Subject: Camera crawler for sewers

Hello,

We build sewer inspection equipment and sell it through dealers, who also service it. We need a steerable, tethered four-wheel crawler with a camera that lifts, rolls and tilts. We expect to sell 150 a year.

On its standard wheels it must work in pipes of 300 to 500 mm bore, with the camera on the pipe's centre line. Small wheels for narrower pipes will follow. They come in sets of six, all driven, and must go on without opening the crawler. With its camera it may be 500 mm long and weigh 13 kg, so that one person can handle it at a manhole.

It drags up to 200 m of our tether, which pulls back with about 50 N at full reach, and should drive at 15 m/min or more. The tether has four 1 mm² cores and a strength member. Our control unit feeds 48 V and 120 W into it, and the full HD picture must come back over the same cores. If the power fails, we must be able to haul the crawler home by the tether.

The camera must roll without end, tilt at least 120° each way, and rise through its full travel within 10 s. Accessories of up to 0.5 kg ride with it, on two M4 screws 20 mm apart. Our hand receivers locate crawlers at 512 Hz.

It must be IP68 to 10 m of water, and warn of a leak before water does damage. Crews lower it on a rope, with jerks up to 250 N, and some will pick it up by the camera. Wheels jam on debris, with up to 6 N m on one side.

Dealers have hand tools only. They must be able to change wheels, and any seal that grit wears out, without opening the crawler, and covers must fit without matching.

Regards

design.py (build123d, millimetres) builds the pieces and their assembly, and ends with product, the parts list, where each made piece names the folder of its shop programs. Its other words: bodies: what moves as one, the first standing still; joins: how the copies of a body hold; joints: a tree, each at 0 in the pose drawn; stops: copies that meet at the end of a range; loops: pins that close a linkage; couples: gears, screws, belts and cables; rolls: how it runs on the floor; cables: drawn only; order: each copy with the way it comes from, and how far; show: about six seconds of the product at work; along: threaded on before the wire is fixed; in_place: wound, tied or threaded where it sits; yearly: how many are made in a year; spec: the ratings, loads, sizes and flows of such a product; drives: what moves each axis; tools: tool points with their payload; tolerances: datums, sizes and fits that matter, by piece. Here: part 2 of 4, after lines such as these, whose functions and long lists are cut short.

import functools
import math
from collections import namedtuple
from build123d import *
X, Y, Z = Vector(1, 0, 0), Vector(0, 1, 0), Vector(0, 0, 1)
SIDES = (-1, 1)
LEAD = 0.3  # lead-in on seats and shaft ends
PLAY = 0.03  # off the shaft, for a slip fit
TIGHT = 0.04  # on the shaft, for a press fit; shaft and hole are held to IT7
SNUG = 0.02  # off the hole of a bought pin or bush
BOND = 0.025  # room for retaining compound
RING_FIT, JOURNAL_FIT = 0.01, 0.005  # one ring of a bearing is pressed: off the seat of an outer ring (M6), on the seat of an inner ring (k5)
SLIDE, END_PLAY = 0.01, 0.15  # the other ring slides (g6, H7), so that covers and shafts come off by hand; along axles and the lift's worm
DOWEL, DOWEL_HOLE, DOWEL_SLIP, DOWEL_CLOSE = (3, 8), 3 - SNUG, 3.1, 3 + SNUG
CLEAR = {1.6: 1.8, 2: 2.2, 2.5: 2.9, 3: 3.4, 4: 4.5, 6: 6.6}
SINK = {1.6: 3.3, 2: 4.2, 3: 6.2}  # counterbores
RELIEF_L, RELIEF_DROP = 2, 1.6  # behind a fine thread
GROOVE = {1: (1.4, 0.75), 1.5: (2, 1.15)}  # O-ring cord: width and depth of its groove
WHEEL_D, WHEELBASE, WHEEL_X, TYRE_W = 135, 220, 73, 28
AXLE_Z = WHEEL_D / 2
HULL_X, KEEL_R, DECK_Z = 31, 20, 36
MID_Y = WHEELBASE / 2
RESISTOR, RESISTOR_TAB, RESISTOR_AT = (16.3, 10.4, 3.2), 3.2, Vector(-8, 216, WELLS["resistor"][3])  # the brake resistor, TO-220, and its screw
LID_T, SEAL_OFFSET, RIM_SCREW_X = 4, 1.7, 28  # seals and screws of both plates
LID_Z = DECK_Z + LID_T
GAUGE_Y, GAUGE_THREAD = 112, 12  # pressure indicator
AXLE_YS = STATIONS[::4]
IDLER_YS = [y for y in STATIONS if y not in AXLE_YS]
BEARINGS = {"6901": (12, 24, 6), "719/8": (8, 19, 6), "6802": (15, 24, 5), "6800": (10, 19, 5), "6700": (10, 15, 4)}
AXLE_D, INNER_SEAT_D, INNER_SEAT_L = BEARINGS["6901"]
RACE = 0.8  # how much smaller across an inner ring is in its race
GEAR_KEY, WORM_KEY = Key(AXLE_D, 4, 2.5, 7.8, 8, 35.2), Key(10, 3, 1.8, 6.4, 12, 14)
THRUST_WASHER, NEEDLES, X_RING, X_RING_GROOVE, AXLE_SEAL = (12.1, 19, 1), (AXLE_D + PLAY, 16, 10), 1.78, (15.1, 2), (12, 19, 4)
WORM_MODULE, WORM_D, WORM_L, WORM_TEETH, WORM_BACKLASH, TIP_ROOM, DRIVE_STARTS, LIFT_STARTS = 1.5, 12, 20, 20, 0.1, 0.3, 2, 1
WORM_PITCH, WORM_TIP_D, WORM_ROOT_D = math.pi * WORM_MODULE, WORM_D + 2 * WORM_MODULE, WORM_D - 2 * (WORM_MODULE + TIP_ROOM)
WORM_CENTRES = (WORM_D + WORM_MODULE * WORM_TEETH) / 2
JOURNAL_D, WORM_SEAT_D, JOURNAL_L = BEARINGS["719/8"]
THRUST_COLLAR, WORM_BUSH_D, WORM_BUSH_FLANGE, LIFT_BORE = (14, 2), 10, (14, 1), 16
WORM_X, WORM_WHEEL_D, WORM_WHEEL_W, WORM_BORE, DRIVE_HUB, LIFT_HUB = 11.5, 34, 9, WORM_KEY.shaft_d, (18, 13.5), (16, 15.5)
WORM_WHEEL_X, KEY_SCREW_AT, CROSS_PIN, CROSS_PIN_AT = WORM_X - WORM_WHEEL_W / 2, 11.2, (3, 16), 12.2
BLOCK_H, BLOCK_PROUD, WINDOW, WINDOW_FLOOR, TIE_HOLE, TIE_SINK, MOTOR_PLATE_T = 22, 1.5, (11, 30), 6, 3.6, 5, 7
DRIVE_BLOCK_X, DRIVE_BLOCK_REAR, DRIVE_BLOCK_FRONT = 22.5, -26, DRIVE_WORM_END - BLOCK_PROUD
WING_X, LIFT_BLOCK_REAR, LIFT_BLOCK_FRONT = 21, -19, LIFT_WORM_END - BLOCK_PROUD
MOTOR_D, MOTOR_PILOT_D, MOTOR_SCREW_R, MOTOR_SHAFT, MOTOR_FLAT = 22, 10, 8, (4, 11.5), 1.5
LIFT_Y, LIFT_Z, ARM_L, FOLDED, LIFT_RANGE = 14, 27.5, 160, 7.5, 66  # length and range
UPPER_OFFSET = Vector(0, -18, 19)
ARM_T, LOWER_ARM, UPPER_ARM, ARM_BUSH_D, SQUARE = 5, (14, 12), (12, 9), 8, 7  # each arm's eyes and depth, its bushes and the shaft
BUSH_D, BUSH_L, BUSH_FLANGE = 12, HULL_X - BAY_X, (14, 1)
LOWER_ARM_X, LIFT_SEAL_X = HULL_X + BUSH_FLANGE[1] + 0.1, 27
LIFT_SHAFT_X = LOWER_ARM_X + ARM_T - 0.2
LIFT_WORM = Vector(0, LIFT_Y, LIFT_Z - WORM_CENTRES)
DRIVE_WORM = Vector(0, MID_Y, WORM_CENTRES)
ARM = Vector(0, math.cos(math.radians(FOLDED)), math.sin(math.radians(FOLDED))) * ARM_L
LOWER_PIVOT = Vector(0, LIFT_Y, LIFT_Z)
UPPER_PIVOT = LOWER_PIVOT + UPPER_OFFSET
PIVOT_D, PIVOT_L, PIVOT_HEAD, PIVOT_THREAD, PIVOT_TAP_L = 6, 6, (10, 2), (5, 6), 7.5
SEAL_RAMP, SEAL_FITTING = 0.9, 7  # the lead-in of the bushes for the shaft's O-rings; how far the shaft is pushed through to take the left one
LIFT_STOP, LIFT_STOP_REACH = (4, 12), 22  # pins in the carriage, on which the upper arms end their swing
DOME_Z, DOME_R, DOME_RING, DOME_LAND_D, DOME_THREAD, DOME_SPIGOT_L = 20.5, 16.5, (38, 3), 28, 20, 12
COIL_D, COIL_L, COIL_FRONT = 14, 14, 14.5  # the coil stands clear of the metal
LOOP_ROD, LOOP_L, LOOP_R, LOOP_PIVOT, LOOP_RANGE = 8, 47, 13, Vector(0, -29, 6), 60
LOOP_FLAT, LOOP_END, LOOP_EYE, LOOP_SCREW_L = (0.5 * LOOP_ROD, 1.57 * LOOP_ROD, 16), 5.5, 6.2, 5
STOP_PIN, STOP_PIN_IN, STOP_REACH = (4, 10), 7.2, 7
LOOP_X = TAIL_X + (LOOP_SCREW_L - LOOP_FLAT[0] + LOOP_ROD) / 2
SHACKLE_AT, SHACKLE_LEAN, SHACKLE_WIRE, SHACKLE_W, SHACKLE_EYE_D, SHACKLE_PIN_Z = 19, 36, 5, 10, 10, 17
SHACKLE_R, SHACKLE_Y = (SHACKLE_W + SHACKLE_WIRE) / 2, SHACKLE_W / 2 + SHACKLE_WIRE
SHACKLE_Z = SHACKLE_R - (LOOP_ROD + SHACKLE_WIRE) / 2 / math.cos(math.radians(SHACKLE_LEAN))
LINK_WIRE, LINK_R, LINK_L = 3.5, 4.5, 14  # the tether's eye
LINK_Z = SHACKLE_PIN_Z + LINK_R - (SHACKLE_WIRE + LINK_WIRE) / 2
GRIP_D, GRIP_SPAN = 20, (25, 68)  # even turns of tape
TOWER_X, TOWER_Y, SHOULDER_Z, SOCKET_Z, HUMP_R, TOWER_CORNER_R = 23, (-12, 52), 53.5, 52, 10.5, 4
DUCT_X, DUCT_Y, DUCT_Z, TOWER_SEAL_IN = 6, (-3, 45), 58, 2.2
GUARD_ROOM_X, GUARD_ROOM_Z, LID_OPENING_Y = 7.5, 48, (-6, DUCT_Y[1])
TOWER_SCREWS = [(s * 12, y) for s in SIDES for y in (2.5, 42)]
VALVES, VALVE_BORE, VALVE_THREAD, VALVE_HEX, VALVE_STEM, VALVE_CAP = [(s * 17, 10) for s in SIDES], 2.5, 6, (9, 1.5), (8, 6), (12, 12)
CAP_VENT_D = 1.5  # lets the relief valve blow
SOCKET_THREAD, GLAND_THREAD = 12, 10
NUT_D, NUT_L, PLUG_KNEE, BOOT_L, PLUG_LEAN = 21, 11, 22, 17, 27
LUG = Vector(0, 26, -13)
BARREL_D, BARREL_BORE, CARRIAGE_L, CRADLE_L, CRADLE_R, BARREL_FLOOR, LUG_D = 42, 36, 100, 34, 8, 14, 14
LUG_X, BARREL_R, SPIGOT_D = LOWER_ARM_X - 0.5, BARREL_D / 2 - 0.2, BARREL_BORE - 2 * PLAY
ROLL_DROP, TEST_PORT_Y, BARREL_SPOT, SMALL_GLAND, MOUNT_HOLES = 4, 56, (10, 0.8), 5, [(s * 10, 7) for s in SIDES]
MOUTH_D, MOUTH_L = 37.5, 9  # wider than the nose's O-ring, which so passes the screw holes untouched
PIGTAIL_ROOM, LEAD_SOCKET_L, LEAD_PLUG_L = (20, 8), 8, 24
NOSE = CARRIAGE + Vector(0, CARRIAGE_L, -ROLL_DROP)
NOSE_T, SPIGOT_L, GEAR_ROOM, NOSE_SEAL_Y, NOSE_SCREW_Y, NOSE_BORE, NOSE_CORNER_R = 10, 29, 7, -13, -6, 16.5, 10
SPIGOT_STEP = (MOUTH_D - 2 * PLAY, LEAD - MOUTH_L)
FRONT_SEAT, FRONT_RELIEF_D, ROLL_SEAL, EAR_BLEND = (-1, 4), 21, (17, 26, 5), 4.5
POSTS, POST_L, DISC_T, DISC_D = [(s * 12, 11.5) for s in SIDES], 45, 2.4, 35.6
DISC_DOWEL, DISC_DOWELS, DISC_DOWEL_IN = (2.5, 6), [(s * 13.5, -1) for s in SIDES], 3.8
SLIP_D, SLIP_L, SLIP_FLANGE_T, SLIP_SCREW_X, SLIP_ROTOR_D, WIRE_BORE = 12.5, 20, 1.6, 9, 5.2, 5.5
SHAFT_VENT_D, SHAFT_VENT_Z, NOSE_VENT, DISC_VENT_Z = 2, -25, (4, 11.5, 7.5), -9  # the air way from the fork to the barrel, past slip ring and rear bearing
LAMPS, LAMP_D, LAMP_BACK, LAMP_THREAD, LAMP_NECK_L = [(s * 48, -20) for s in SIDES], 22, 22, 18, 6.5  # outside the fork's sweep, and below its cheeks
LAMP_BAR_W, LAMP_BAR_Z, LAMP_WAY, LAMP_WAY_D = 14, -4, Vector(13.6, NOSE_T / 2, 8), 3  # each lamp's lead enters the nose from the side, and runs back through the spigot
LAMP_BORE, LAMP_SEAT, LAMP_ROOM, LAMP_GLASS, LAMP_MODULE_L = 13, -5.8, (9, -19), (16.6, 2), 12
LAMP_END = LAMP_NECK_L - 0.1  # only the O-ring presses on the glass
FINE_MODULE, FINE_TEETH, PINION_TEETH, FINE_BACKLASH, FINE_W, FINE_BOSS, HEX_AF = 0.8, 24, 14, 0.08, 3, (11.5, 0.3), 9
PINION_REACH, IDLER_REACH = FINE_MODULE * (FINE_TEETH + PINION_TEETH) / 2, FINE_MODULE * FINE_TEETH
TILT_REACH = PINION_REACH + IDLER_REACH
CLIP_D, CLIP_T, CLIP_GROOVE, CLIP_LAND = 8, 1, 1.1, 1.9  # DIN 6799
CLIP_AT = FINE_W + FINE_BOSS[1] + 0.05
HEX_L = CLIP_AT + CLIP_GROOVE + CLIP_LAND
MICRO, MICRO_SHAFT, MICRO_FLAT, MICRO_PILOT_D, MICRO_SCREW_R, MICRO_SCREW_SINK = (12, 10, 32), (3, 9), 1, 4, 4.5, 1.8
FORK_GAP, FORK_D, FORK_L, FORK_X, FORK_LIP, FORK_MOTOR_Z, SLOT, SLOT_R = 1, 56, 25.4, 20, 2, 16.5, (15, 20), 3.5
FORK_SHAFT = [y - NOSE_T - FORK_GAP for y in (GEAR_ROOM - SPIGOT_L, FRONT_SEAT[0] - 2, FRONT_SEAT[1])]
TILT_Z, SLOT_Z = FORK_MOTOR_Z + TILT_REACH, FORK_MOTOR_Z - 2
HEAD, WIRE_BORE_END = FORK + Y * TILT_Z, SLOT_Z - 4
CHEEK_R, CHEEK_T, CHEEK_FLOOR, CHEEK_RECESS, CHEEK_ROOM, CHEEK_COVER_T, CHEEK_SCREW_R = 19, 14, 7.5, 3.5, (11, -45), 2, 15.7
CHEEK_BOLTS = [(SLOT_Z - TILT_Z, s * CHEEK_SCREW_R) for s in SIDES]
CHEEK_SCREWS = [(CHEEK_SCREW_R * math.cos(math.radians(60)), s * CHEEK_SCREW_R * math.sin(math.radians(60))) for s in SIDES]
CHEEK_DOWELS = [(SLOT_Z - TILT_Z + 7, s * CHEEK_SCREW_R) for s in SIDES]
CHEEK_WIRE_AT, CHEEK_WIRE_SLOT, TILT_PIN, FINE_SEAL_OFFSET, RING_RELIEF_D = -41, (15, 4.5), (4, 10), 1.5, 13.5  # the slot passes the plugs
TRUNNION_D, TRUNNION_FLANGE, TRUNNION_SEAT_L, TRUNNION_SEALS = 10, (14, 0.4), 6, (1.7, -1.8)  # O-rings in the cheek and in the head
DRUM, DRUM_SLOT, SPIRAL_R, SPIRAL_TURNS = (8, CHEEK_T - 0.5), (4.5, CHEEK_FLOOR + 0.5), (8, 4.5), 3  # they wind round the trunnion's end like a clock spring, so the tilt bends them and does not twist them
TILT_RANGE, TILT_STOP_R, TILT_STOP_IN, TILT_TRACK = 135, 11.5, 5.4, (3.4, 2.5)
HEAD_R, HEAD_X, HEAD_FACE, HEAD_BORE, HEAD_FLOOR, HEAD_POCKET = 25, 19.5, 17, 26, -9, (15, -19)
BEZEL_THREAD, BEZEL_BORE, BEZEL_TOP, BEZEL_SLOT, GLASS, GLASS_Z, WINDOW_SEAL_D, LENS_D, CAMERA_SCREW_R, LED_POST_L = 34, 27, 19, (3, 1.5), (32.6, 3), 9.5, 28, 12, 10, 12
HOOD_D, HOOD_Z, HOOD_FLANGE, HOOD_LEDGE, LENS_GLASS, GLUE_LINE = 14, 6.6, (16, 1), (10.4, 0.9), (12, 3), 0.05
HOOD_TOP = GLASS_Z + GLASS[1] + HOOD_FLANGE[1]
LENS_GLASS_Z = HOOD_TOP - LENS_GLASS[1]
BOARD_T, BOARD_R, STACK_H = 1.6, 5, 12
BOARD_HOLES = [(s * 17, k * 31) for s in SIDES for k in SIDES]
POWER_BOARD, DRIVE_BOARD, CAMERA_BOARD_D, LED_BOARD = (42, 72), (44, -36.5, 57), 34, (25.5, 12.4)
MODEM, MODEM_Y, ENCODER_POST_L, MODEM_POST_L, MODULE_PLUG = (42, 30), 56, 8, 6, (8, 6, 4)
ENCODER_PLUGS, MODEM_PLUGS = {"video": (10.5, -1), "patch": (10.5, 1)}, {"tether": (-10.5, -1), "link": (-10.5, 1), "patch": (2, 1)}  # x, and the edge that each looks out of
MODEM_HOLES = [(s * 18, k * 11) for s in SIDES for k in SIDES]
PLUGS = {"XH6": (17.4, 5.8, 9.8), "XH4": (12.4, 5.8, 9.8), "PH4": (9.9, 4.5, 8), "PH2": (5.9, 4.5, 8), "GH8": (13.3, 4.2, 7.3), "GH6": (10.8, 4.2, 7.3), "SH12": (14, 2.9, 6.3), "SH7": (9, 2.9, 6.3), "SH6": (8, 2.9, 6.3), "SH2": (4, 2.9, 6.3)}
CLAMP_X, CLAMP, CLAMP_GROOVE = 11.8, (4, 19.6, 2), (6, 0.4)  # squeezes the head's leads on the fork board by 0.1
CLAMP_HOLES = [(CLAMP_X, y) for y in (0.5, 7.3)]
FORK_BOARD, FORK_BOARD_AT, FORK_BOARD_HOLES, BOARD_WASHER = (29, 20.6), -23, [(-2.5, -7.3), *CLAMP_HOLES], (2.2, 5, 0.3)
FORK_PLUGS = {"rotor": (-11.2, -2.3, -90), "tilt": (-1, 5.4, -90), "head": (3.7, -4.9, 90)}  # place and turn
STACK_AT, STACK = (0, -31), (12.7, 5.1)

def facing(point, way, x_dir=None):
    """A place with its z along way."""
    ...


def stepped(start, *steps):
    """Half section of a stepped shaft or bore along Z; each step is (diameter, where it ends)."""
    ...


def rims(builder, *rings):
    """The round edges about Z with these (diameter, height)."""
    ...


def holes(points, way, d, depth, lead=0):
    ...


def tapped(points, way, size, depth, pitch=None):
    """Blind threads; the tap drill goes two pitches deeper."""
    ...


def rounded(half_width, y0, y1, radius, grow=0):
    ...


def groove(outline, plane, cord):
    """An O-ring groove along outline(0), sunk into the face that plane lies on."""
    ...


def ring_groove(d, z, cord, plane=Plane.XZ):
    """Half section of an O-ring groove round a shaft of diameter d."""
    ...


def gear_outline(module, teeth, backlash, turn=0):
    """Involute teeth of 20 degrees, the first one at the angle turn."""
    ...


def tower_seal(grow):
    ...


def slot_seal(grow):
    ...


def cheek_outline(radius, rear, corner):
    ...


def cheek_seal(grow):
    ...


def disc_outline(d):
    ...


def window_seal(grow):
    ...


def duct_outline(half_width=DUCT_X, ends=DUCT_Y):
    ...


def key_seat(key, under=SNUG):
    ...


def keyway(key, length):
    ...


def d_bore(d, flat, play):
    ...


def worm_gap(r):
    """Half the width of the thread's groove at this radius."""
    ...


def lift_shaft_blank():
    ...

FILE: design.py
def make_lift_shaft():
    with BuildPart() as shaft:
        add(lift_shaft_blank())
        for s in SIDES:
            revolve(ring_groove(WORM_BORE, s * LIFT_SEAL_X, 1), mode=Mode.SUBTRACT)
            with BuildSketch(Plane.XY.offset(s * LOWER_ARM_X)):  # square for the arm
                Circle(WORM_BORE)
                Rectangle(SQUARE - PLAY, SQUARE - PLAY, mode=Mode.SUBTRACT)
            extrude(amount=s * ARM_T, mode=Mode.SUBTRACT)
            tapped([Z * s * LIFT_SHAFT_X], Z * s, 4, 8.5)
        holes([Z * (CROSS_PIN_AT - WORM_WHEEL_W / 2)], Y, CROSS_PIN[0], WORM_BORE)
    return shaft.part


def make_lift_bush():
    with BuildPart() as bush:
        revolve(stepped(-BUSH_L, (BUSH_D - PLAY, 0), BUSH_FLANGE))
        revolve(stepped(-BUSH_L, (WORM_BORE, BUSH_FLANGE[1])), mode=Mode.SUBTRACT)
        chamfer(rims(bush, (BUSH_D - PLAY, -BUSH_L)), LEAD)
        with Locations(facing(Z * -BUSH_L, -Z), facing(Z * BUSH_FLANGE[1], Z)):
            Cone(WORM_BORE / 2, WORM_BORE / 2 + LEAD, SEAL_RAMP, align=(Align.CENTER, Align.CENTER, Align.MAX), mode=Mode.SUBTRACT)
    return bush.part


def arm_outline(eye_d, depth):
    with BuildSketch() as outline:
        Rectangle(ARM_L, depth, align=(Align.MIN, Align.CENTER))
        with Locations((0, 0), (ARM_L, 0)):
            Circle(eye_d / 2)
        fillet([v for v in outline.vertices() if abs(v.Y) > 1], 15)
    return outline.sketch


def make_lower_arm():
    with BuildPart() as arm:
        extrude(arm_outline(*LOWER_ARM), ARM_T)
        Box(SQUARE, SQUARE, 2 * ARM_T, mode=Mode.SUBTRACT)
        holes([(ARM_L, 0, ARM_T)], Z, ARM_BUSH_D - SNUG, ARM_T, LEAD)
    return arm.part


def make_upper_arm():
    with BuildPart() as arm:
        extrude(arm_outline(*UPPER_ARM), ARM_T)
        holes([(x, 0, ARM_T) for x in (0, ARM_L)], Z, ARM_BUSH_D - SNUG, ARM_T, LEAD)
    return arm.part


def tower_section():
    with BuildSketch(Plane.XZ) as section:
        with Locations((0, LID_Z)):
            Rectangle(2 * TOWER_X, SHOULDER_Z - LID_Z, align=(Align.CENTER, Align.MIN))
        with Locations((0, SOCKET_Z)):
            Circle(HUMP_R)
        fillet(section.vertices().filter_by(lambda v: abs(v.Y - SHOULDER_Z) < 1e-6), 1.6)
    return section.sketch


def make_tower():
    """Carries the tether socket, the valves and the upper arms, and roofs the lift's worm wheel."""
    with BuildPart() as tower:
        extrude(Pos(Y=TOWER_Y[0]) * tower_section(), TOWER_Y[1] - TOWER_Y[0], dir=Y)
        extrude(Pos(Z=LID_Z) * duct_outline(), DUCT_Z - LID_Z, mode=Mode.SUBTRACT)
        extrude(Pos(Z=LID_Z) * duct_outline(GUARD_ROOM_X), GUARD_ROOM_Z - LID_Z, mode=Mode.SUBTRACT)
        groove(tower_seal, Plane(Z * LID_Z, -X, -Z), 1.5)
        tapped([(x, y, LID_Z) for x, y in TOWER_SCREWS], -Z, 4, 7.5)
        holes([(x, y, SHOULDER_Z) for x, y in VALVES], Z, VALVE_BORE, SHOULDER_Z - LID_Z)
        tapped([(x, y, SHOULDER_Z) for x, y in VALVES], Z, VALVE_THREAD, 6.5, 0.75)
        for s in SIDES:
            tapped([UPPER_PIVOT + X * s * TOWER_X], X * s, PIVOT_THREAD[0], PIVOT_TAP_L)
        holes([(0, TOWER_Y[0], SOCKET_Z)], -Y, SOCKET_THREAD, DUCT_Y[0] - TOWER_Y[0] + 5)
        holes([(0, TOWER_Y[1], SOCKET_Z)], Y, GLAND_THREAD, TOWER_Y[1] - DUCT_Y[1] + 5)
    return tower.part


def make_valve_cap():
    d, height = VALVE_CAP
    with BuildPart() as cap:
        revolve(stepped(0, (d, height)))
        fillet(rims(cap, (d, height)), 5)
        chamfer(rims(cap, (d, 0)), 0.8)
        tapped([(0, 0, 0)], -Z, VALVE_STEM[0], 6.2, 0.75)
        holes([Z * height], Z, CAP_VENT_D, height / 2)
    return cap.part


def make_dome():
    """Cap of the locating coil; z = 0 is the tail's face."""
    with BuildPart() as dome:
        revolve(stepped(-DOME_SPIGOT_L, (DOME_THREAD, -RELIEF_L), (DOME_THREAD - RELIEF_DROP, 0), (DOME_LAND_D, DOME_RING[1])))
        chamfer(rims(dome, (DOME_THREAD, -DOME_SPIGOT_L)), 0.7)
        with Locations(Z * DOME_RING[1]):
            Sphere(DOME_R, 0, 90, align=(Align.CENTER, Align.CENTER, Align.MIN))
        holes([Z * -DOME_SPIGOT_L], -Z, COIL_D, DOME_SPIGOT_L + COIL_FRONT, LEAD)
    return dome.part


def make_dome_ring():
    d, t = DOME_RING
    with BuildPart() as ring:
        revolve(stepped(0, DOME_RING))
        revolve(stepped(0, (DOME_LAND_D + 0.1, t)), mode=Mode.SUBTRACT)
        chamfer(rims(ring, (d, t)), 1)
        chamfer(rims(ring, (DOME_LAND_D + 0.1, t)), LEAD)
    return ring.part


def make_tail_loop():
    """Bent rod with hammered ends, about its pivot."""
    thick, wide, flat_l = LOOP_FLAT
    flat_x, round_y = LOOP_X - LOOP_ROD / 2 + thick / 2, LOOP_END - flat_l - 1.2 * LOOP_ROD
    with BuildPart() as loop:
        with BuildLine() as path:
            FilletPolyline((-LOOP_X, round_y), (-LOOP_X, -LOOP_L), (LOOP_X, -LOOP_L), (LOOP_X, round_y), radius=LOOP_R)
        with BuildSketch(Plane((-LOOP_X, round_y, 0), X, -Y)):
            Circle(LOOP_ROD / 2)
        sweep(path=path.line)
        for s in SIDES:
            with BuildSketch(Plane((s * flat_x, LOOP_END - flat_l, 0), X, -Y)) as flat:
                Rectangle(thick, wide)
            with BuildSketch(Plane((s * LOOP_X, round_y, 0), X, -Y)):
                Circle(LOOP_ROD / 2)
            loft()
            extrude(flat.sketch, flat_l, dir=Y)
        holes([(0, 0, 0)], X, LOOP_EYE, 2 * LOOP_X)
    return loop.part


def cradle_section():
    with BuildSketch(Plane.XZ) as section:
        RectangleRounded(2 * TOWER_X, BARREL_D, CRADLE_R)
        with Locations((0, -BARREL_D / 2)):
            Rectangle(2 * TOWER_X, BARREL_D / 2, align=(Align.CENTER, Align.MIN))
    return section.sketch


def lift_stop():
    """Where a pin in the carriage's flank meets the upper arm at the top of the lift."""
    return LUG + UPPER_OFFSET + Vector(0, -LIFT_STOP_REACH, -(UPPER_ARM[1] + LIFT_STOP[0]) / 2).rotate(Axis.X, FOLDED + LIFT_RANGE)


def make_carriage():
    with BuildPart() as carriage:
        extrude(cradle_section(), CRADLE_L, dir=Y)
        with BuildSketch(Plane.XZ.offset(-CRADLE_L)):
            Circle(BARREL_R)
        extrude(amount=CRADLE_L - CARRIAGE_L)
        with Locations(facing(LUG, X)):
            Cylinder(LUG_D / 2, 2 * LUG_X)
        holes([Y * CARRIAGE_L], Y, MOUTH_D, MOUTH_L, LEAD)
        holes([Y * (CARRIAGE_L - MOUTH_L)], Y, BARREL_BORE, CARRIAGE_L - MOUTH_L - BARREL_FLOOR, 0.6)
        holes([(0, BARREL_FLOOR, -ROLL_DROP)], Y, *PIGTAIL_ROOM)
        holes([Z * -ROLL_DROP], -Y, GLAND_THREAD, BARREL_FLOOR)
        tapped([(x, y, BARREL_D / 2) for x, y in MOUNT_HOLES], Z, 4, 7)  # accessory mount, two screws 20 apart
        for s in SIDES:
            tapped([LUG + X * s * LUG_X, LUG + UPPER_OFFSET + X * s * TOWER_X], X * s, PIVOT_THREAD[0], PIVOT_TAP_L)
            holes([lift_stop() + X * s * TOWER_X], X * s, LIFT_STOP[0] - SNUG, STOP_PIN_IN + 0.6, LEAD)
        for s, y, d in (*[(s, CARRIAGE_L + NOSE_SCREW_Y, CLEAR[3]) for s in SIDES], (-1, TEST_PORT_Y, SMALL_GLAND)):
            with Locations(facing((s * BARREL_R, y, 0), X * s)):
                CounterBoreHole(d / 2, BARREL_SPOT[0] / 2, BARREL_SPOT[1], 5)
    return carriage.part


def nose_outline():
    slanted = lambda edge: min(abs((edge % 0).X), abs((edge % 0).Y)) > 0.1
    with BuildSketch(Plane.XZ) as outline:
        with Locations((0, ROLL_DROP)):
            RectangleRounded(2 * BARREL_R, 2 * BARREL_R, NOSE_CORNER_R)
        for x, z in LAMPS:
            with Locations((x / 2, (z + LAMP_BAR_Z) / 2)):
                Rectangle(math.hypot(x, z - LAMP_BAR_Z), LAMP_BAR_W, rotation=math.degrees(math.atan2(z - LAMP_BAR_Z, x)))
            with Locations((x, z)):
                Circle(LAMP_D / 2 + 0.5)
        fillet([v for edge in outline.edges().filter_by(GeomType.LINE).filter_by(slanted) for v in edge.vertices()], EAR_BLEND)
    return outline.sketch


def gear_room():
    """The recess for the roll gear and its pinion, which opens through the top of the spigot."""
    with BuildSketch(Plane.XZ) as room:
        Circle(FINE_MODULE * FINE_TEETH / 2 + 1.6)
        Rectangle(FINE_MODULE * PINION_TEETH + 3.8, BARREL_BORE, align=(Align.CENTER, Align.MIN))
    return room.sketch


def vent_notch():
    """Leads air round the rear roll bearing."""
    width, reach, _ = NOSE_VENT
    with BuildSketch(Plane.XZ) as notch:
        with Locations((0, reach / 2)):
            SlotOverall(reach, width, rotation=90)
    return notch.sketch


def make_nose():
    """Closes the barrel, and carries the roll bearings and the lamps."""
    rear, (_, rear_d, rear_l), front_d = GEAR_ROOM - SPIGOT_L, BEARINGS["6800"], BEARINGS["6802"][1]
    with BuildPart() as nose:
        extrude(nose_outline(), NOSE_T, dir=Y)
        spigot = Plane((0, 0, ROLL_DROP), X, Y)
        with BuildPart(mode=Mode.PRIVATE) as plug:
            revolve(stepped(-SPIGOT_L, (SPIGOT_D, SPIGOT_STEP[1]), (SPIGOT_STEP[0], 0)))
            chamfer(rims(plug, (SPIGOT_D, -SPIGOT_L)), 0.5)
            revolve(ring_groove(BARREL_BORE, NOSE_SEAL_Y, 1.5), mode=Mode.SUBTRACT)
        add(spigot * plug.part)
        extrude(Pos(Y=rear) * gear_room(), GEAR_ROOM, dir=-Y, mode=Mode.SUBTRACT)
        holes([Y * NOSE_T], Y, ROLL_SEAL[1], NOSE_T - FRONT_SEAT[1] - 0.5, LEAD)
        for d, depth in ((front_d - RING_FIT, NOSE_T - FRONT_SEAT[0]), (FRONT_RELIEF_D, NOSE_T - FRONT_SEAT[0] + 0.5), (NOSE_BORE, NOSE_T - rear)):
            holes([Y * NOSE_T], Y, d, depth)
        holes([Y * rear], -Y, rear_d - RING_FIT, rear_l, LEAD)
        extrude(Pos(Y=rear) * vent_notch(), NOSE_VENT[2], dir=Y, mode=Mode.SUBTRACT)
        tapped([(x, 0, z) for x, z in LAMPS], -Y, LAMP_THREAD, LAMP_NECK_L, 1)
        holes([(x, NOSE_T, z) for x, z in LAMPS], Y, LAMP_BORE, NOSE_T, 0.5)
        tapped([(x, -SPIGOT_L, z) for x, z in POSTS], -Y, 2.5, 4.5)
        holes([(x, -SPIGOT_L, z) for x, z in DISC_DOWELS], -Y, DISC_DOWEL[0] - SNUG, DISC_DOWEL_IN + 0.6, LEAD)
        for s in SIDES:
            tapped([(s * MOUTH_D / 2, NOSE_SCREW_Y, ROLL_DROP)], X * s, 3, 7.6)
            tapped([(s * BARREL_R, LAMP_WAY.Y, LAMP_WAY.Z)], X * s, SMALL_GLAND, BARREL_R - LAMP_WAY.X, 0.5)
            holes([(s * LAMP_WAY.X, -SPIGOT_L, LAMP_WAY.Z)], -Y, LAMP_WAY_D, SPIGOT_L + LAMP_WAY.Y)
    return nose.part


def make_motor_disc():
    """Carries the roll motor and the slip ring."""
    with BuildPart() as disc:
        with Locations((0, ROLL_DROP)):
            Cylinder(DISC_D / 2, DISC_T, align=(Align.CENTER, Align.CENTER, Align.MIN))
        for points, d in (([(0, 0)], SLIP_D + 0.1), ([(0, PINION_REACH)], MICRO_PILOT_D), (POSTS, CLEAR[2.5]), ([(s * SLIP_SCREW_X, 0) for s in SIDES], 2), ([(s * MICRO_SCREW_R, PINION_REACH) for s in SIDES], CLEAR[1.6]),
                          (DISC_DOWELS, DISC_DOWEL[0] + SNUG), ([(s * LAMP_WAY.X, LAMP_WAY.Z) for s in SIDES] + [(0, DISC_VENT_Z)], LAMP_WAY_D)):
            holes([(x, y, DISC_T) for x, y in points], Z, d, DISC_T)
    return disc.part


def gear_seat():
    with BuildSketch() as seat:
        RegularPolygon((HEX_AF - PLAY) / 2, 6, major_radius=False)
    return seat.sketch


def hexagon_end(shoulder, way):
    """The hexagon that takes a camera gear, and the groove of its clip."""
    with BuildSketch(Plane.XY.offset(shoulder)) as flats:
        Circle(HEX_AF)
        add(gear_seat(), mode=Mode.SUBTRACT)
    extrude(flats.sketch, way * GEAR_ROOM, mode=Mode.SUBTRACT)
    with BuildSketch(Plane.XZ) as clip_groove:
        with Locations((CLIP_D / 2, shoulder + way * (CLIP_AT + CLIP_GROOVE / 2))):
            Rectangle(2, CLIP_GROOVE, align=(Align.MIN, Align.CENTER))
    revolve(clip_groove.sketch, mode=Mode.SUBTRACT)


def fork_blank():
    end, rear_d, front_d = FORK_SHAFT[0] - HEX_L, *[BEARINGS[name][0] - SLIDE for name in ("6800", "6802")]
    with BuildPart() as blank:
        revolve(stepped(end, (rear_d, FORK_SHAFT[1]), (front_d, 0), (FORK_D, FORK_L)))
        chamfer(rims(blank, (FORK_D, FORK_L), (FORK_D, 0), (rear_d, end), (front_d, FORK_SHAFT[1])), LEAD)
        holes([Z * end], -Z, WIRE_BORE, WIRE_BORE_END - end)
    return blank.part


def make_fork_hub():
    """Hollow roll shaft and the root of the fork, in one."""
    with BuildPart() as hub:
        add(fork_blank())
        hexagon_end(FORK_SHAFT[0], -1)
        holes([Z * SHAFT_VENT_Z], X, SHAFT_VENT_D, HEX_AF)  # air way, ahead of the slip ring's rotor
        for s in SIDES:
            flat = Plane((s * FORK_X, 0, SLOT_Z), Z, X * s)
            with Locations((s * FORK_D / 2, 0, FORK_LIP)):
                Box(FORK_D - 2 * FORK_X, FORK_D, FORK_L, align=(Align.CENTER, Align.CENTER, Align.MIN), mode=Mode.SUBTRACT)
            extrude(flat * slot_seal(-FINE_SEAL_OFFSET), -FORK_X, mode=Mode.SUBTRACT)
            groove(slot_seal, flat, 1)
            tapped([(s * FORK_X, k * CHEEK_SCREW_R, SLOT_Z) for k in SIDES], X * s, 3, 10)
            holes([(s * FORK_X, y, TILT_Z + z) for z, y in CHEEK_DOWELS], X * s, DOWEL_HOLE, 5, LEAD)
    return hub.part


def make_roll_sleeve():
    """The hardened and ground track of the roll seal, and the front bearing's shoulder."""
    bore = BEARINGS["6802"][0] + BOND
    with BuildPart() as sleeve:
        revolve(stepped(FORK_SHAFT[2], (ROLL_SEAL[0], 0)))
        revolve(stepped(FORK_SHAFT[2], (bore, 0)), mode=Mode.SUBTRACT)
        chamfer(rims(sleeve, (ROLL_SEAL[0], FORK_SHAFT[2]), (bore, 0)), LEAD)
    return sleeve.part


def cheek_plan():
    return cheek_outline(CHEEK_R, FORK_LIP - TILT_Z, 1.5)


def tilt_track():
    """The arc in which a stop pin of the head runs; its ends are the tilt's home."""
    half = TILT_RANGE - math.degrees((TILT_TRACK[0] - DOWEL[0]) / 2 / TILT_STOP_R)
    with BuildSketch() as track:
        with BuildLine(mode=Mode.PRIVATE) as arc:
            CenterArc((0, 0), TILT_STOP_R, 180 - half, 2 * half)
        SlotArc(arc.edge(), TILT_TRACK[0])
    return track.sketch


def wire_slot():
    with BuildSketch() as slot:
        with Locations((CHEEK_WIRE_AT, 0)):
            SlotOverall(*CHEEK_WIRE_SLOT, rotation=90)
    return slot.sketch


def make_cheek():
    """Side plate of the fork, about the tilt axis: the right one holds the gears, the left one the fork board."""
    _, seat_d, seat_l = BEARINGS["6700"]
    face_screws = [(-TILT_REACH, s * MICRO_SCREW_R, CHEEK_FLOOR) for s in SIDES]
    with BuildPart() as cheek:
        extrude(cheek_plan(), CHEEK_T)
        extrude(Pos(Z=CHEEK_FLOOR) * cheek_seal(-FINE_SEAL_OFFSET), CHEEK_T, mode=Mode.SUBTRACT)
        extrude(Pos(X=SLOT_Z - TILT_Z) * slot_seal(-FINE_SEAL_OFFSET), CHEEK_RECESS, mode=Mode.SUBTRACT)
        extrude(tilt_track(), TILT_TRACK[1], dir=Z, mode=Mode.SUBTRACT)
        groove(cheek_seal, Plane.XY.offset(CHEEK_T), 1)
        holes([Z * CHEEK_FLOOR], Z, seat_d + BOND, seat_l, LEAD)
        holes([Z * CHEEK_FLOOR], Z, RING_RELIEF_D, seat_l + 0.3)
        holes([(0, 0, 0)], -Z, TRUNNION_D + 0.1, CHEEK_FLOOR, LEAD)
        holes([(-IDLER_REACH, 0, CHEEK_FLOOR)], Z, TILT_PIN[0] - SNUG, 4.5, LEAD)
        holes([(-TILT_REACH, 0, CHEEK_FLOOR)], Z, MICRO_PILOT_D, CHEEK_FLOOR)
        extrude(wire_slot(), CHEEK_FLOOR, mode=Mode.SUBTRACT)
        holes(face_screws, Z, SINK[1.6], MICRO_SCREW_SINK)
        holes(face_screws, Z, CLEAR[1.6], CHEEK_FLOOR)
        holes([(x, y, CHEEK_T) for x, y in CHEEK_BOLTS], Z, CLEAR[3], CHEEK_T)
        holes([(x, y, 0) for x, y in CHEEK_DOWELS], -Z, DOWEL_CLOSE, CHEEK_T, LEAD)
        tapped([(x, y, CHEEK_T) for x, y in CHEEK_SCREWS], Z, 3, 7)
        tapped([(FORK_BOARD_AT + x, y, CHEEK_FLOOR) for x, y in FORK_BOARD_HOLES], Z, 2, 2.7)
    return cheek.part


def make_cheek_cover():
    with BuildPart() as cover:
        extrude(cheek_plan(), CHEEK_COVER_T)
        holes([(x, y, CHEEK_COVER_T) for x, y in CHEEK_BOLTS + CHEEK_SCREWS], Z, CLEAR[3], CHEEK_COVER_T)
    return cover.part


def trunnion(builder, end):
    """z = 0 is the cheek's inner face; the short end is pressed into the head."""
    seat = HEAD_X - FORK_X
    revolve(stepped(seat - TRUNNION_SEAT_L, (TRUNNION_D + TIGHT, seat), (TRUNNION_FLANGE[0], seat + TRUNNION_FLANGE[1]), (TRUNNION_D - SLIDE, end)))
    revolve(stepped(seat - TRUNNION_SEAT_L, (WIRE_BORE, end)), mode=Mode.SUBTRACT)
    chamfer(rims(builder, (TRUNNION_D + TIGHT, seat - TRUNNION_SEAT_L), (TRUNNION_D - SLIDE, end)), LEAD)
    for z in TRUNNION_SEALS:
        revolve(ring_groove(TRUNNION_D, z, 1), mode=Mode.SUBTRACT)


def make_drive_trunnion():
    with BuildPart() as pin:
        trunnion(pin, CHEEK_FLOOR + HEX_L)
        hexagon_end(CHEEK_FLOOR, 1)
    return pin.part


def drum_slot():
    with BuildSketch() as slot:
        with Locations((DRUM[0] / 2, 0)):
            SlotCenterToCenter(DRUM[0], DRUM_SLOT[0])
    return slot.sketch


def wire_trunnion_blank():
    with BuildPart() as blank:
        trunnion(blank, CHEEK_FLOOR)
        revolve(stepped(CHEEK_FLOOR, DRUM))
        revolve(stepped(CHEEK_FLOOR, (WIRE_BORE, DRUM[1])), mode=Mode.SUBTRACT)
    return blank.part


def make_wire_trunnion():
    """Ends in the drum of the head's leads, which leave its bore by a slot."""
    with BuildPart() as pin:
        add(wire_trunnion_blank())
        extrude(Pos(Z=DRUM_SLOT[1]) * drum_slot(), CHEEK_T, mode=Mode.SUBTRACT)
    return pin.part


def clamp_outline():
    return Pos(X=CLAMP_X) * rounded(CLAMP[0] / 2, -CLAMP[1] / 2, CLAMP[1] / 2, 0.8)


def make_lead_clamp():
    """Holds the head's leads on the fork board, between their plug and their spiral."""
    with BuildPart() as clamp:
        extrude(clamp_outline(), CLAMP[2])
        with Locations((CLAMP_X, FORK_PLUGS["head"][1])):
            Box(CLAMP[0], *CLAMP_GROOVE, align=(Align.CENTER, Align.CENTER, Align.MIN), mode=Mode.SUBTRACT)
        holes([(x, y, 0) for x, y in CLAMP_HOLES], -Z, CLEAR[2], CLAMP[2])
    return clamp.part


def make_camera_gear():
    with BuildPart() as gear:
        revolve(stepped(0, FINE_BOSS))
        extrude(Pos(Z=FINE_BOSS[1]) * gear_outline(FINE_MODULE, FINE_TEETH, FINE_BACKLASH), FINE_W)
        with BuildSketch():
            RegularPolygon(HEX_AF / 2, 6, major_radius=False)
        extrude(amount=GEAR_ROOM, mode=Mode.SUBTRACT)
    return gear.part


def make_tilt_idler():
    length = CHEEK_T - CHEEK_FLOOR - 0.2
    with BuildPart() as gear:
        revolve(stepped(0, (8, length)))
        extrude(Pos(Z=FINE_BOSS[1]) * gear_outline(FINE_MODULE, FINE_TEETH, FINE_BACKLASH), FINE_W)
        revolve(stepped(0, (TILT_PIN[0] + PLAY, length)), mode=Mode.SUBTRACT)
    return gear.part


def pinion_bore():
    return d_bore(MICRO_SHAFT[0], MICRO_FLAT, PLAY)


def make_pinion():
    with BuildPart() as gear:
        extrude(gear_outline(FINE_MODULE, PINION_TEETH, FINE_BACKLASH), FINE_W)
        extrude(pinion_bore(), FINE_W, mode=Mode.SUBTRACT)
    return gear.part


def head_blank():
    with BuildPart() as blank:
        Sphere(HEAD_R, rotation=(0, 0, 90))
        with Locations(Z * HEAD_FACE):
            Box(2 * HEAD_R, 2 * HEAD_R, HEAD_R, align=(Align.CENTER, Align.CENTER, Align.MIN), mode=Mode.SUBTRACT)
        revolve(stepped(HEAD_POCKET[1], (HEAD_POCKET[0], HEAD_FLOOR), (HEAD_BORE, GLASS_Z), (BEZEL_THREAD - 1, GLASS_Z + GLASS[1] - 1), (BEZEL_THREAD, HEAD_FACE)), mode=Mode.SUBTRACT)
    return blank.part


def make_head_shell():
    """A ball about the tilt axis x; it looks along z."""
    with BuildPart() as shell:
        add(head_blank())
        groove(window_seal, Plane.XY.offset(GLASS_Z), 1.5)
        for s in SIDES:
            with Locations(facing(X * s * HEAD_X, X * s)):
                Cylinder(HEAD_R, HEAD_R, align=(Align.CENTER, Align.CENTER, Align.MIN), mode=Mode.SUBTRACT)
            holes([X * s * HEAD_X], X * s, TRUNNION_D, HEAD_X, LEAD)
            holes([(s * HEAD_X, 0, -TILT_STOP_R)], X * s, DOWEL_HOLE, TILT_STOP_IN + 0.6, LEAD)
        tapped([(0, s * CAMERA_SCREW_R, HEAD_FLOOR) for s in SIDES], Z, 2, 4.2)
    return shell.part


def make_bezel():
    seat = GLASS_Z + GLASS[1]
    with BuildPart() as bezel:
        revolve(stepped(seat, (BEZEL_THREAD, HEAD_FACE), (BEZEL_THREAD - 1.4, BEZEL_TOP)))
        revolve(stepped(seat, (BEZEL_BORE, BEZEL_TOP)), mode=Mode.SUBTRACT)
        chamfer(rims(bezel, (BEZEL_THREAD, seat)), 0.7)
        chamfer(rims(bezel, (BEZEL_BORE, BEZEL_TOP)), 1)
        with Locations(Z * BEZEL_TOP):  # slots for the spanner
            Box(BEZEL_SLOT[0], BEZEL_THREAD, 2 * BEZEL_SLOT[1], mode=Mode.SUBTRACT)
    return bezel.part

def make_lens_hood():
    """A black tube through the LEDs' ring window, with the lens' own window in its mouth; the water presses each on its shoulder."""
    with BuildPart() as hood:
        revolve(stepped(HOOD_Z, (HOOD_D, HOOD_TOP - HOOD_FLANGE[1]), (HOOD_FLANGE[0], HOOD_TOP)))
        revolve(stepped(HOOD_Z, (LENS_D + 0.4, LENS_GLASS_Z - HOOD_LEDGE[1]), (HOOD_LEDGE[0], LENS_GLASS_Z), (LENS_GLASS[0] + 2 * GLUE_LINE, HOOD_TOP)), mode=Mode.SUBTRACT)
        chamfer(rims(hood, (HOOD_D, HOOD_Z), (LENS_GLASS[0] + 2 * GLUE_LINE, HOOD_TOP)), LEAD)
    return hood.part


def make_lamp_body():
    """Screws into an ear of the nose, and presses the glass against its lip."""
    with BuildPart() as body:
        revolve(stepped(-LAMP_BACK, (LAMP_D, 0), (LAMP_THREAD - RELIEF_DROP, RELIEF_L), (LAMP_THREAD, LAMP_END)))
        fillet(rims(body, (LAMP_D, -LAMP_BACK)), 6)
        chamfer(rims(body, (LAMP_THREAD, LAMP_END)), 0.6)
        revolve(stepped(-LAMP_BACK, (SMALL_GLAND, LAMP_ROOM[1]), (LAMP_ROOM[0], LAMP_SEAT), (LAMP_BORE, LAMP_NECK_L - GROOVE[1][1]), (LAMP_BORE + 2.4, LAMP_END)), mode=Mode.SUBTRACT)
    return body.part


def board(outline, mounts, d):
    with BuildPart() as pcb:
        extrude(outline, BOARD_T)
        holes([(x, y, BOARD_T) for x, y in mounts], Z, d, BOARD_T)
    return pcb.part


def make_power_board():
    return board(rounded(POWER_BOARD[0] / 2, -POWER_BOARD[1] / 2, POWER_BOARD[1] / 2, BOARD_R), BOARD_HOLES, 3.2)


def make_drive_board():
    return board(rounded(DRIVE_BOARD[0] / 2, *DRIVE_BOARD[1:], BOARD_R), BOARD_HOLES, 3.2)


def make_camera_board():
    return board(disc_outline(CAMERA_BOARD_D), [(x, z - ROLL_DROP) for x, z in POSTS], 2.7)


def make_fork_board():
    return board(rounded(FORK_BOARD[0] / 2, -FORK_BOARD[1] / 2, FORK_BOARD[1] / 2, 0.8), FORK_BOARD_HOLES, 2.2)


def make_led_board():
    return board(disc_outline(LED_BOARD[0]).cut(disc_outline(LED_BOARD[1])), [(0, s * CAMERA_SCREW_R) for s in SIDES], 2.2)


# Bought parts


def hex_socket(top, af, depth):
    with BuildSketch(Plane.XY.offset(top)) as socket:
        RegularPolygon(af / 2, 6, major_radius=False)
    extrude(socket.sketch, -depth, mode=Mode.SUBTRACT)


def hexagon(af, z0, z1):
    with BuildSketch(Plane.XY.offset(z0)) as flats:
        RegularPolygon(af / 2, 6, major_radius=False)
    extrude(flats.sketch, z1 - z0)


@functools.cache
def make_button_screw(d, length):
    head_d, head_h, key = {2.5: (4.7, 1.4, 1.5), 3: (5.7, 1.65, 2), 4: (7.6, 2.2, 2.5), 6: (10.5, 3.3, 4)}[d]
    with BuildPart() as screw:
        with BuildSketch(Plane.XZ):
            with BuildLine():
                Polyline((0.7 * key, head_h), (0, head_h), (0, -length), (0.4 * d, -length), (d / 2, 0.1 * d - length), (d / 2, 0), (head_d / 2, 0), (head_d / 2, 0.15 * head_h))
                RadiusArc((head_d / 2, 0.15 * head_h), (0.7 * key, head_h), -0.6 * head_d)
            make_face()
        revolve()
        hex_socket(head_h, key, 0.6 * head_h)
    return screw.part


@functools.cache
def make_cap_screw(d, length):
    head_d, key = {1.6: (3, 1.5), 2: (3.8, 1.5), 3: (5.5, 2.5)}[d]
    with BuildPart() as screw:
        revolve(stepped(-length, (d, 0), (head_d, d)))
        chamfer(rims(screw, (d, -length), (head_d, d)), d / 10)
        hex_socket(d, key, 0.55 * d)
    return screw.part


def make_set_screw():
    with BuildPart() as screw:
        revolve(stepped(-3, (3, 0)))
        chamfer(rims(screw, (3, -3)), 0.35)
        hex_socket(0, 1.5, 1.2)
    return screw.part


def make_shoulder_screw(length):
    (d, thread_l), head = PIVOT_THREAD, (PIVOT_HEAD[0], length + PIVOT_HEAD[1])
    with BuildPart() as screw:
        revolve(stepped(-thread_l, (d, 0), (PIVOT_D - PLAY, length), head))
        chamfer(rims(screw, (d, -thread_l), head), 0.4)
        hex_socket(head[1], 3, 2)
    return screw.part


@functools.cache
def make_dowel(d, length):
    with BuildPart() as pin:
        revolve(stepped(0, (d, length)))
        chamfer(rims(pin, (d, 0), (d, length)), d / 10)
    return pin.part


@functools.cache
def make_ring(bore, d, length):
    with BuildPart() as ring:
        revolve(stepped(0, (d, length)))
        if bore:
            revolve(stepped(0, (bore, length)), mode=Mode.SUBTRACT)
        chamfer(ring.edges().filter_by(GeomType.CIRCLE), min(0.2, (d - bore) / 8, length / 5))
    return ring.part


def make_inner_ring(name):
    d, outside, width = BEARINGS[name]
    land = 0.32 * (outside - d)
    with BuildPart() as ring:
        revolve(stepped(0, (d + land, width / 3 - PLAY), (d + land - RACE, 2 * width / 3 + PLAY), (d + land, width)))
        revolve(stepped(0, (d, width)), mode=Mode.SUBTRACT)
        chamfer(rims(ring, *[(size, z) for size in (d, d + land) for z in (0, width)]), 0.2)
    return ring.part


@functools.cache
def make_outer_ring(name):
    d, outside, width = BEARINGS[name]
    land = 0.32 * (outside - d)
    with BuildPart() as ring:
        revolve(stepped(0, (outside, width)))
        revolve(stepped(0, (outside - land, 0.3), (d + land + 0.1, width / 3), (d + land + 0.1 - RACE, 2 * width / 3), (d + land + 0.1, width - 0.3), (outside - land, width)), mode=Mode.SUBTRACT)
        chamfer(rims(ring, (outside, 0), (outside, width)), 0.25)
    return ring.part


def make_shaft_seal(d, outside, width):
    with BuildPart() as seal:
        revolve(stepped(0, (outside, width)))
        revolve(stepped(0, (outside - 2, 1.5), (d, 2.2), (d + 1.5, width - 1), (d, width - 0.4), (d + 1, width)), mode=Mode.SUBTRACT)
    return seal.part


def make_o_ring(bore, cord):
    with BuildPart() as ring:
        Torus((bore + cord) / 2, cord / 2)
    return ring.part


def make_laid_o_ring(outline, cord):
    path = outline(0).face().outer_wire()
    with BuildPart() as ring:
        with BuildSketch(Plane(path @ 0, Z, path % 0)):
            Circle(cord / 2)
        sweep(path=path)
    return ring.part


def make_x_ring():
    """As it lies between the axle and the floor of its groove."""
    with BuildPart() as ring:
        with BuildSketch(Plane.XZ):
            with Locations(((AXLE_D + X_RING_GROOVE[0]) / 4, 0)):
                Rectangle(0.75 * X_RING, 0.75 * X_RING)
                with GridLocations(0.56 * X_RING, 0.56 * X_RING, 2, 2):
                    Circle(0.22 * X_RING)
        revolve()
    return ring.part


def make_worm_bush():
    """Its thrust face lies at z = 0."""
    with BuildPart() as bush:
        revolve(stepped(0, WORM_BUSH_FLANGE, (WORM_BUSH_D, JOURNAL_L)))
        revolve(stepped(0, (JOURNAL_D + PLAY, JOURNAL_L)), mode=Mode.SUBTRACT)
        chamfer(rims(bush, (WORM_BUSH_D, JOURNAL_L), (JOURNAL_D + PLAY, 0)), LEAD)
    return bush.part


def tooth_gap(z, starts):
    """The gap between two teeth of a worm wheel, at z from its middle: what the worm's thread sweeps out as the two turn."""
    pitch_r, root_r = WORM_MODULE * WORM_TEETH / 2, WORM_CENTRES - math.sqrt((WORM_TIP_D / 2 + TIP_ROOM) ** 2 - z ** 2)

    def swept(r, x, way, side):
        y, reach = way * math.sqrt(max(r * r - x * x, 0)), WORM_CENTRES - x
        flank = side * ((WORM_PITCH + WORM_BACKLASH) / 2 - worm_gap(math.hypot(reach, z))) + starts * WORM_PITCH * math.atan2(z, reach) / math.tau
        return side * math.degrees(math.atan2(y, x) - (y - flank) / pitch_r)

    def spot(r, side):
        return Vector(r, 0).rotate(Axis.Z, side * max(swept(r, root_r + (r - root_r) * k / 40, way, side) for k in range(41) for way in SIDES))

    flanks = [[spot(root_r + (WORM_WHEEL_D / 2 + TIP_ROOM - root_r) * (k / 7) ** 1.5, side) for k in range(8)] for side in SIDES]
    with BuildSketch(Plane.XY.offset(WORM_WHEEL_W / 2 + z)) as gap:
        with BuildLine():
            for flank in flanks:
                Spline(*flank)
            for k in (0, -1):
                Line(*[flank[k] for flank in flanks])
        make_face()
    return gap.sketch


def worm_wheel(starts, hub, turn=0):
    """Throated, so that each tooth bears on the worm along a line; a tooth stands at the angle turn."""
    sections = [tooth_gap((WORM_WHEEL_W / 2 + 0.1) * k / 3, starts) for k in range(-3, 4)]
    with BuildPart() as wheel:
        revolve(stepped(0, (WORM_WHEEL_D, WORM_WHEEL_W), hub))
        with Locations(Z * WORM_WHEEL_W / 2):
            Torus(WORM_CENTRES, WORM_D / 2 - WORM_MODULE, mode=Mode.SUBTRACT)
        gap = loft(sections, mode=Mode.PRIVATE)
        with Locations(*[Rot(Z=turn + 360 * (k + 0.5) / WORM_TEETH) for k in range(WORM_TEETH)]):
            add(gap, mode=Mode.SUBTRACT)
        revolve(stepped(0, (WORM_BORE, hub[1])), mode=Mode.SUBTRACT)
        chamfer(rims(wheel, (WORM_BORE, 0), (WORM_BORE, hub[1])), LEAD)
    return wheel.part


@functools.cache
def make_worm_wheel():
    with BuildPart() as wheel:
        add(worm_wheel(DRIVE_STARTS, DRIVE_HUB))
        keyway(WORM_KEY, DRIVE_HUB[1])
        holes([(DRIVE_HUB[0] / 2, 0, KEY_SCREW_AT)], X, 3, DRIVE_HUB[0] / 2)
    return wheel.part


@functools.cache
def make_lift_worm_wheel():
    with BuildPart() as wheel:
        add(worm_wheel(LIFT_STARTS, LIFT_HUB, -FOLDED))
        holes([Z * CROSS_PIN_AT], Y, DOWEL_HOLE, LIFT_HUB[0])
    return wheel.part


def make_key(size):
    with BuildPart() as key:
        extrude(key_seat(size._replace(x=0), 0), size.width)
    return key.part


def make_e_clip():
    with BuildPart() as clip:
        with BuildSketch():
            Circle(CLIP_D)
            Circle(CLIP_D / 2, mode=Mode.SUBTRACT)
            Polygon((0, 0), (2, -3.4), (9, -4), (9, 4), (2, 3.4), align=None, mode=Mode.SUBTRACT)
        extrude(amount=CLIP_T)
    return clip.part


@functools.cache
def make_standoff(d, length, stud):
    with BuildPart() as post:
        hexagon(d + 1.5 + (d == 3) * 0.5, 0, length)
        revolve(stepped(-stud, (d, 0)))
        holes([Z * length], Z, d, min(6, length - 1))
    return post.part


def make_gearmotor(length, head_l):
    """Gearhead, motor and encoder behind the face at z = 0."""
    with BuildPart() as motor:
        revolve(stepped(-length, (MOTOR_D - 1, 7 - length), (MOTOR_D, -head_l - 0.6), (MOTOR_D - 1, -head_l), (MOTOR_D, 0), (MOTOR_PILOT_D - 2 * SNUG, 2)))
        holes([Z * 2], Z, MOTOR_SHAFT[0] + 0.06, 7.05)
        holes([(s * MOTOR_SCREW_R, 0, 0) for s in SIDES], Z, 2, 4)
    return motor.part


def make_motor_shaft(d, length, flat):
    with BuildPart() as shaft:
        revolve(stepped(-5, (d - 0.01, length)))
        with Locations((flat, 0, 3)):
            Box(d, d, length, align=(Align.MIN, Align.CENTER, Align.MIN), mode=Mode.SUBTRACT)
    return shaft.part


def make_micro_gearmotor():
    wide, high, length = MICRO
    with BuildPart() as motor:
        with BuildSketch():
            RectangleRounded(wide, high, 0.8)
        extrude(amount=-12)
        with BuildSketch(Plane.XY.offset(-12)):
            Circle(wide / 2)
            Rectangle(wide, high, mode=Mode.INTERSECT)
        extrude(amount=12 - length)
        revolve(stepped(0, (MICRO_PILOT_D - PLAY, 0.7)))
        holes([Z * 0.7], Z, MICRO_SHAFT[0] + 0.05, 5.7)
        holes([(s * MICRO_SCREW_R, 0, 0) for s in SIDES], Z, 1.6, 2.6)
    return motor.part


def make_slip_ring():
    with BuildPart() as ring:
        revolve(stepped(DISC_T - SLIP_L, (SLIP_D, DISC_T)))
        with BuildSketch():
            SlotOverall(2 * SLIP_SCREW_X + 6, SLIP_D + 1)
        extrude(amount=-SLIP_FLANGE_T)
        holes([Z * DISC_T], Z, SLIP_ROTOR_D + 0.08, 8)
        holes([(s * SLIP_SCREW_X, 0, 0) for s in SIDES], Z, CLEAR[2], SLIP_FLANGE_T)
    return ring.part


def make_camera_module():
    with BuildPart() as camera:
        revolve(stepped(HEAD_POCKET[1] + 2, (HEAD_POCKET[0] - 0.4, HEAD_FLOOR), (HEAD_BORE - 0.2, HEAD_FLOOR + BOARD_T), (LENS_D, GLASS_Z - 0.2)))
        with Locations(Z * (GLASS_Z + 6.5)):
            Sphere(8, mode=Mode.SUBTRACT)
        holes([(0, s * CAMERA_SCREW_R, HEAD_FLOOR) for s in SIDES], -Z, CLEAR[2], BOARD_T)
    return camera.part


def seal_recess(thread, cord):
    """The recess under a fitting's head, which holds its O-ring."""
    width, depth = GROOVE[cord]
    extrude(disc_outline(thread + 2 * width - 0.1).cut(disc_outline(thread)), depth, mode=Mode.SUBTRACT)


def make_gland(thread, stud, af, length, cable):
    with BuildPart() as gland:
        revolve(stepped(-stud, (thread, 0), (af - 0.6, length)))
        fillet(rims(gland, (af - 0.6, length)), af / 5)
        hexagon(af, 0, length / 4)
        hexagon(af, length * 0.4, length * 0.7)
        revolve(stepped(-stud, (cable, length)), mode=Mode.SUBTRACT)
        seal_recess(thread, 1)
    return gland.part


def make_test_plug():
    with BuildPart() as plug:
        revolve(stepped(-3, (SMALL_GLAND, 0), (BARREL_SPOT[0] - 1, 3)))
        chamfer(rims(plug, (BARREL_SPOT[0] - 1, 3)), 0.5)
        hex_socket(3, 3, 2)
        seal_recess(SMALL_GLAND, 1)
    return plug.part


def make_camera_socket():
    with BuildPart() as socket:
        revolve(stepped(PIGTAIL_ROOM[1] - BARREL_FLOOR, (GLAND_THREAD, LEAD_SOCKET_L)))
        hexagon(14, 0, 2.5)
        holes([Z * LEAD_SOCKET_L], Z, 7.1, 4)
        seal_recess(GLAND_THREAD, 1)
    return socket.part


def make_camera_connector():
    """Moulded on the yellow lead; its ring nut screws on the socket."""
    with BuildPart() as plug:
        revolve(stepped(3, (14, LEAD_SOCKET_L + 3), (10, LEAD_PLUG_L - 6), (6.5, LEAD_PLUG_L)))
        chamfer(rims(plug, (14, LEAD_SOCKET_L + 3), (10, LEAD_PLUG_L - 6)), 1.2)
        holes([Z * 3], -Z, GLAND_THREAD, LEAD_SOCKET_L - 3)
        revolve(stepped(LEAD_SOCKET_L - 3.8, (7, LEAD_SOCKET_L)))
    return plug.part


def make_valve():
    with BuildPart() as valve:
        revolve(stepped(-5, (VALVE_THREAD, VALVE_HEX[1]), (VALVE_STEM[0], VALVE_HEX[1] + VALVE_STEM[1] - 1)))
        hexagon(VALVE_HEX[0], 0, VALVE_HEX[1])
        seal_recess(VALVE_THREAD, 1)
    return valve.part


def make_pressure_indicator():
    with BuildPart() as gauge:
        revolve(stepped(-LID_T, (GAUGE_THREAD, 4), (15, 5.5)))
        hexagon(19, 0, 4)
        holes([Z * 5.5], Z, 9, 0.8)
        seal_recess(GAUGE_THREAD, 1.5)
    return gauge.part


def make_socket():
    with BuildPart() as socket:
        revolve(stepped(-9, (SOCKET_THREAD, 0), (16, 8)))
        hexagon(18, 0, 2)
        holes([Z * 8], Z, 10, 5)
        seal_recess(SOCKET_THREAD, 1.5)
    return socket.part


def make_coupling_nut():
    with BuildPart() as nut:
        revolve(stepped(2, (NUT_D, 2 + NUT_L)))
        revolve(stepped(2, (16, 8), (15.2, NUT_L), (13.2, 2 + NUT_L)), mode=Mode.SUBTRACT)
        chamfer(rims(nut, (NUT_D, 2 + NUT_L)), 1)
        with PolarLocations(NUT_D / 2 + 0.6, 18):
            Cylinder(1, 2 * NUT_L, mode=Mode.SUBTRACT)
    return nut.part


def make_tether_plug():
    """Moulded elbow; its boot runs along x."""
    with BuildPart() as plug:
        revolve(stepped(3, (9.9, 8), (15, NUT_L), (13, PLUG_KNEE)))
        with Locations(Z * PLUG_KNEE):
            Sphere(6.4)
        with Locations(facing(Z * PLUG_KNEE, X)):
            Cone(6.2, 3.8, BOOT_L, align=(Align.CENTER, Align.CENTER, Align.MIN))
    return plug.part


def make_shackle():
    """About the tail loop's rod; z runs up the tether. The pin screws into its front eye."""
    with BuildPart() as shackle:
        with BuildLine(Plane.YZ) as bow:
            for s in SIDES:
                Line((s * SHACKLE_R, SHACKLE_Z), (s * SHACKLE_R, SHACKLE_PIN_Z))
            ThreePointArc((-SHACKLE_R, SHACKLE_Z), (0, SHACKLE_Z - SHACKLE_R), (SHACKLE_R, SHACKLE_Z))
        with BuildSketch(Plane(Vector(0, -SHACKLE_R, SHACKLE_PIN_Z))):
            Circle(SHACKLE_WIRE / 2 - 0.05)
        sweep(path=bow.line)
        with Locations(*[facing((0, s * SHACKLE_R, SHACKLE_PIN_Z), Y) for s in SIDES]):
            Cylinder(SHACKLE_EYE_D / 2, SHACKLE_WIRE)
        holes([(0, -SHACKLE_Y, SHACKLE_PIN_Z)], -Y, SHACKLE_WIRE + 0.2, SHACKLE_WIRE + 1)
        holes([(0, SHACKLE_Y, SHACKLE_PIN_Z)], Y, SHACKLE_WIRE, SHACKLE_WIRE + 1)
    return shackle.part


def make_shackle_pin():
    """With a collar, and a flat head for the fingers."""
    with BuildPart() as pin:
        revolve(stepped(-2 * SHACKLE_Y, (SHACKLE_WIRE, 0), (7, 1.5)))
        chamfer(rims(pin, (SHACKLE_WIRE, -2 * SHACKLE_Y)), 0.4)
        with Locations(facing(Z * 4.5, X)):
            Cylinder(4, 2.4)
            Hole(1)
    return pin.part


def make_tether_link():
    """The tether's eye, which hangs on the shackle's pin."""
    with BuildPart() as link:
        with BuildSketch(Plane.XZ, mode=Mode.PRIVATE) as oval:
            with Locations((0, LINK_Z + LINK_L / 2)):
                SlotCenterToCenter(LINK_L, 2 * LINK_R, rotation=90)
        path = oval.sketch.face().outer_wire()
        with BuildSketch(Plane(path @ 0, Y, path % 0)):
            Circle(LINK_WIRE / 2)
        sweep(path=path)
    return link.part


def make_tether_grip():
    """Tape wound over the tether, the rope and the top of the link."""
    low, high = GRIP_SPAN
    with BuildPart() as grip:
        with BuildSketch(Plane.XZ):
            turns = [(GRIP_D / 2 - drop, low + 3 + 5 * k + rise) for k in range(6) for drop, rise in ((0, 0), (0.7, 4.5))]
            Polygon((0, low), (GRIP_D / 2 - 1, low), *turns, (7, high - 5), (7.5, high - 2), (6, high), (0, high), align=None)
        revolve()
        add(make_tether_link(), mode=Mode.SUBTRACT)
    return grip.part


def make_plug(kind):
    """Keyed header with its plug."""
    wide, deep, high = PLUGS[kind]
    with BuildPart() as plug:
        Box(wide, deep, high * 0.7, align=(Align.CENTER, Align.CENTER, Align.MIN))
        Box(wide - 1.2, deep - 0.8, high, align=(Align.CENTER, Align.CENTER, Align.MIN))
    return plug.part


def make_brake_resistor():
    """About its screw; its leads leave along x."""
    with BuildPart() as resistor:
        with Locations(X * -RESISTOR_TAB):
            Box(*RESISTOR, align=(Align.MIN, Align.CENTER, Align.MIN))
        holes([(0, 0, 0)], -Z, 3.2, RESISTOR[2])
    return resistor.part


def make_stack_header():
    with BuildPart() as header:
        Box(*STACK, STACK_H, align=(Align.CENTER, Align.CENTER, Align.MIN))
    return header.part


def module(plugs):
    """A bought board with its chip and its side-entry plugs."""
    with BuildPart() as unit:
        extrude(rounded(MODEM[0] / 2, -MODEM[1] / 2, MODEM[1] / 2, 2), BOARD_T)
        with Locations(Z * BOARD_T):
            Box(22, 12, 3, align=(Align.CENTER, Align.CENTER, Align.MIN))
        with Locations(*[(x, edge * (MODEM[1] - MODULE_PLUG[1]) / 2, BOARD_T) for x, edge in plugs.values()]):
            Box(*MODULE_PLUG, align=(Align.CENTER, Align.CENTER, Align.MIN))
        holes([(x, y, BOARD_T) for x, y in MODEM_HOLES], Z, 3.2, BOARD_T)
    return unit.part


def make_modem():
    return module(MODEM_PLUGS)


def make_video_encoder():
    return module(ENCODER_PLUGS)


# Places


def world(point):
    return Vector(point) + Z * AXLE_Z


def at(point, way=Z, x_dir=None):
    return facing(world(point), way, x_dir)


def outward(side, x, y, z=0, x_dir=Z):
    """On one side of the hull, with z pointing out."""
    return at((side * x, y, z), X * side, x_dir)


WHEELS = [(s, y) for s in SIDES for y in AXLE_YS[::2]]
AXLES = [(s, y) for s in SIDES for y in AXLE_YS]
IDLERS = [(s, y) for s in SIDES for y in IDLER_YS]
WORMS, LIFT_WORM_PLACE = [at(DRIVE_WORM + X * s * WORM_X, Y, -Z) for s in SIDES], at(LIFT_WORM, Y, Z)
WORM_WHEELS, LIFT_WHEEL = [outward(s, WORM_WHEEL_X, MID_Y) for s in SIDES], at(LOWER_PIVOT - X * WORM_WHEEL_W / 2, X, ARM)
MOTORS = [worm * Pos(Z=front + MOTOR_PLATE_T) * Rot(X=180) for worm, front in (*[(w, DRIVE_BLOCK_FRONT) for w in WORMS], (LIFT_WORM_PLACE, LIFT_BLOCK_FRONT))]
COVERS = [outward(s, HULL_X, MID_Y, 0, Y * s) for s in SIDES]
HUBS = [outward(s, WHEEL_X, y) for s, y in WHEELS]
CHEEKS = [at(HEAD + X * s * FORK_X, X * s) for s in SIDES]
LAMP_PLACES = [at(NOSE + Vector(x, 0, z), Y, -Z) for x, z in LAMPS]
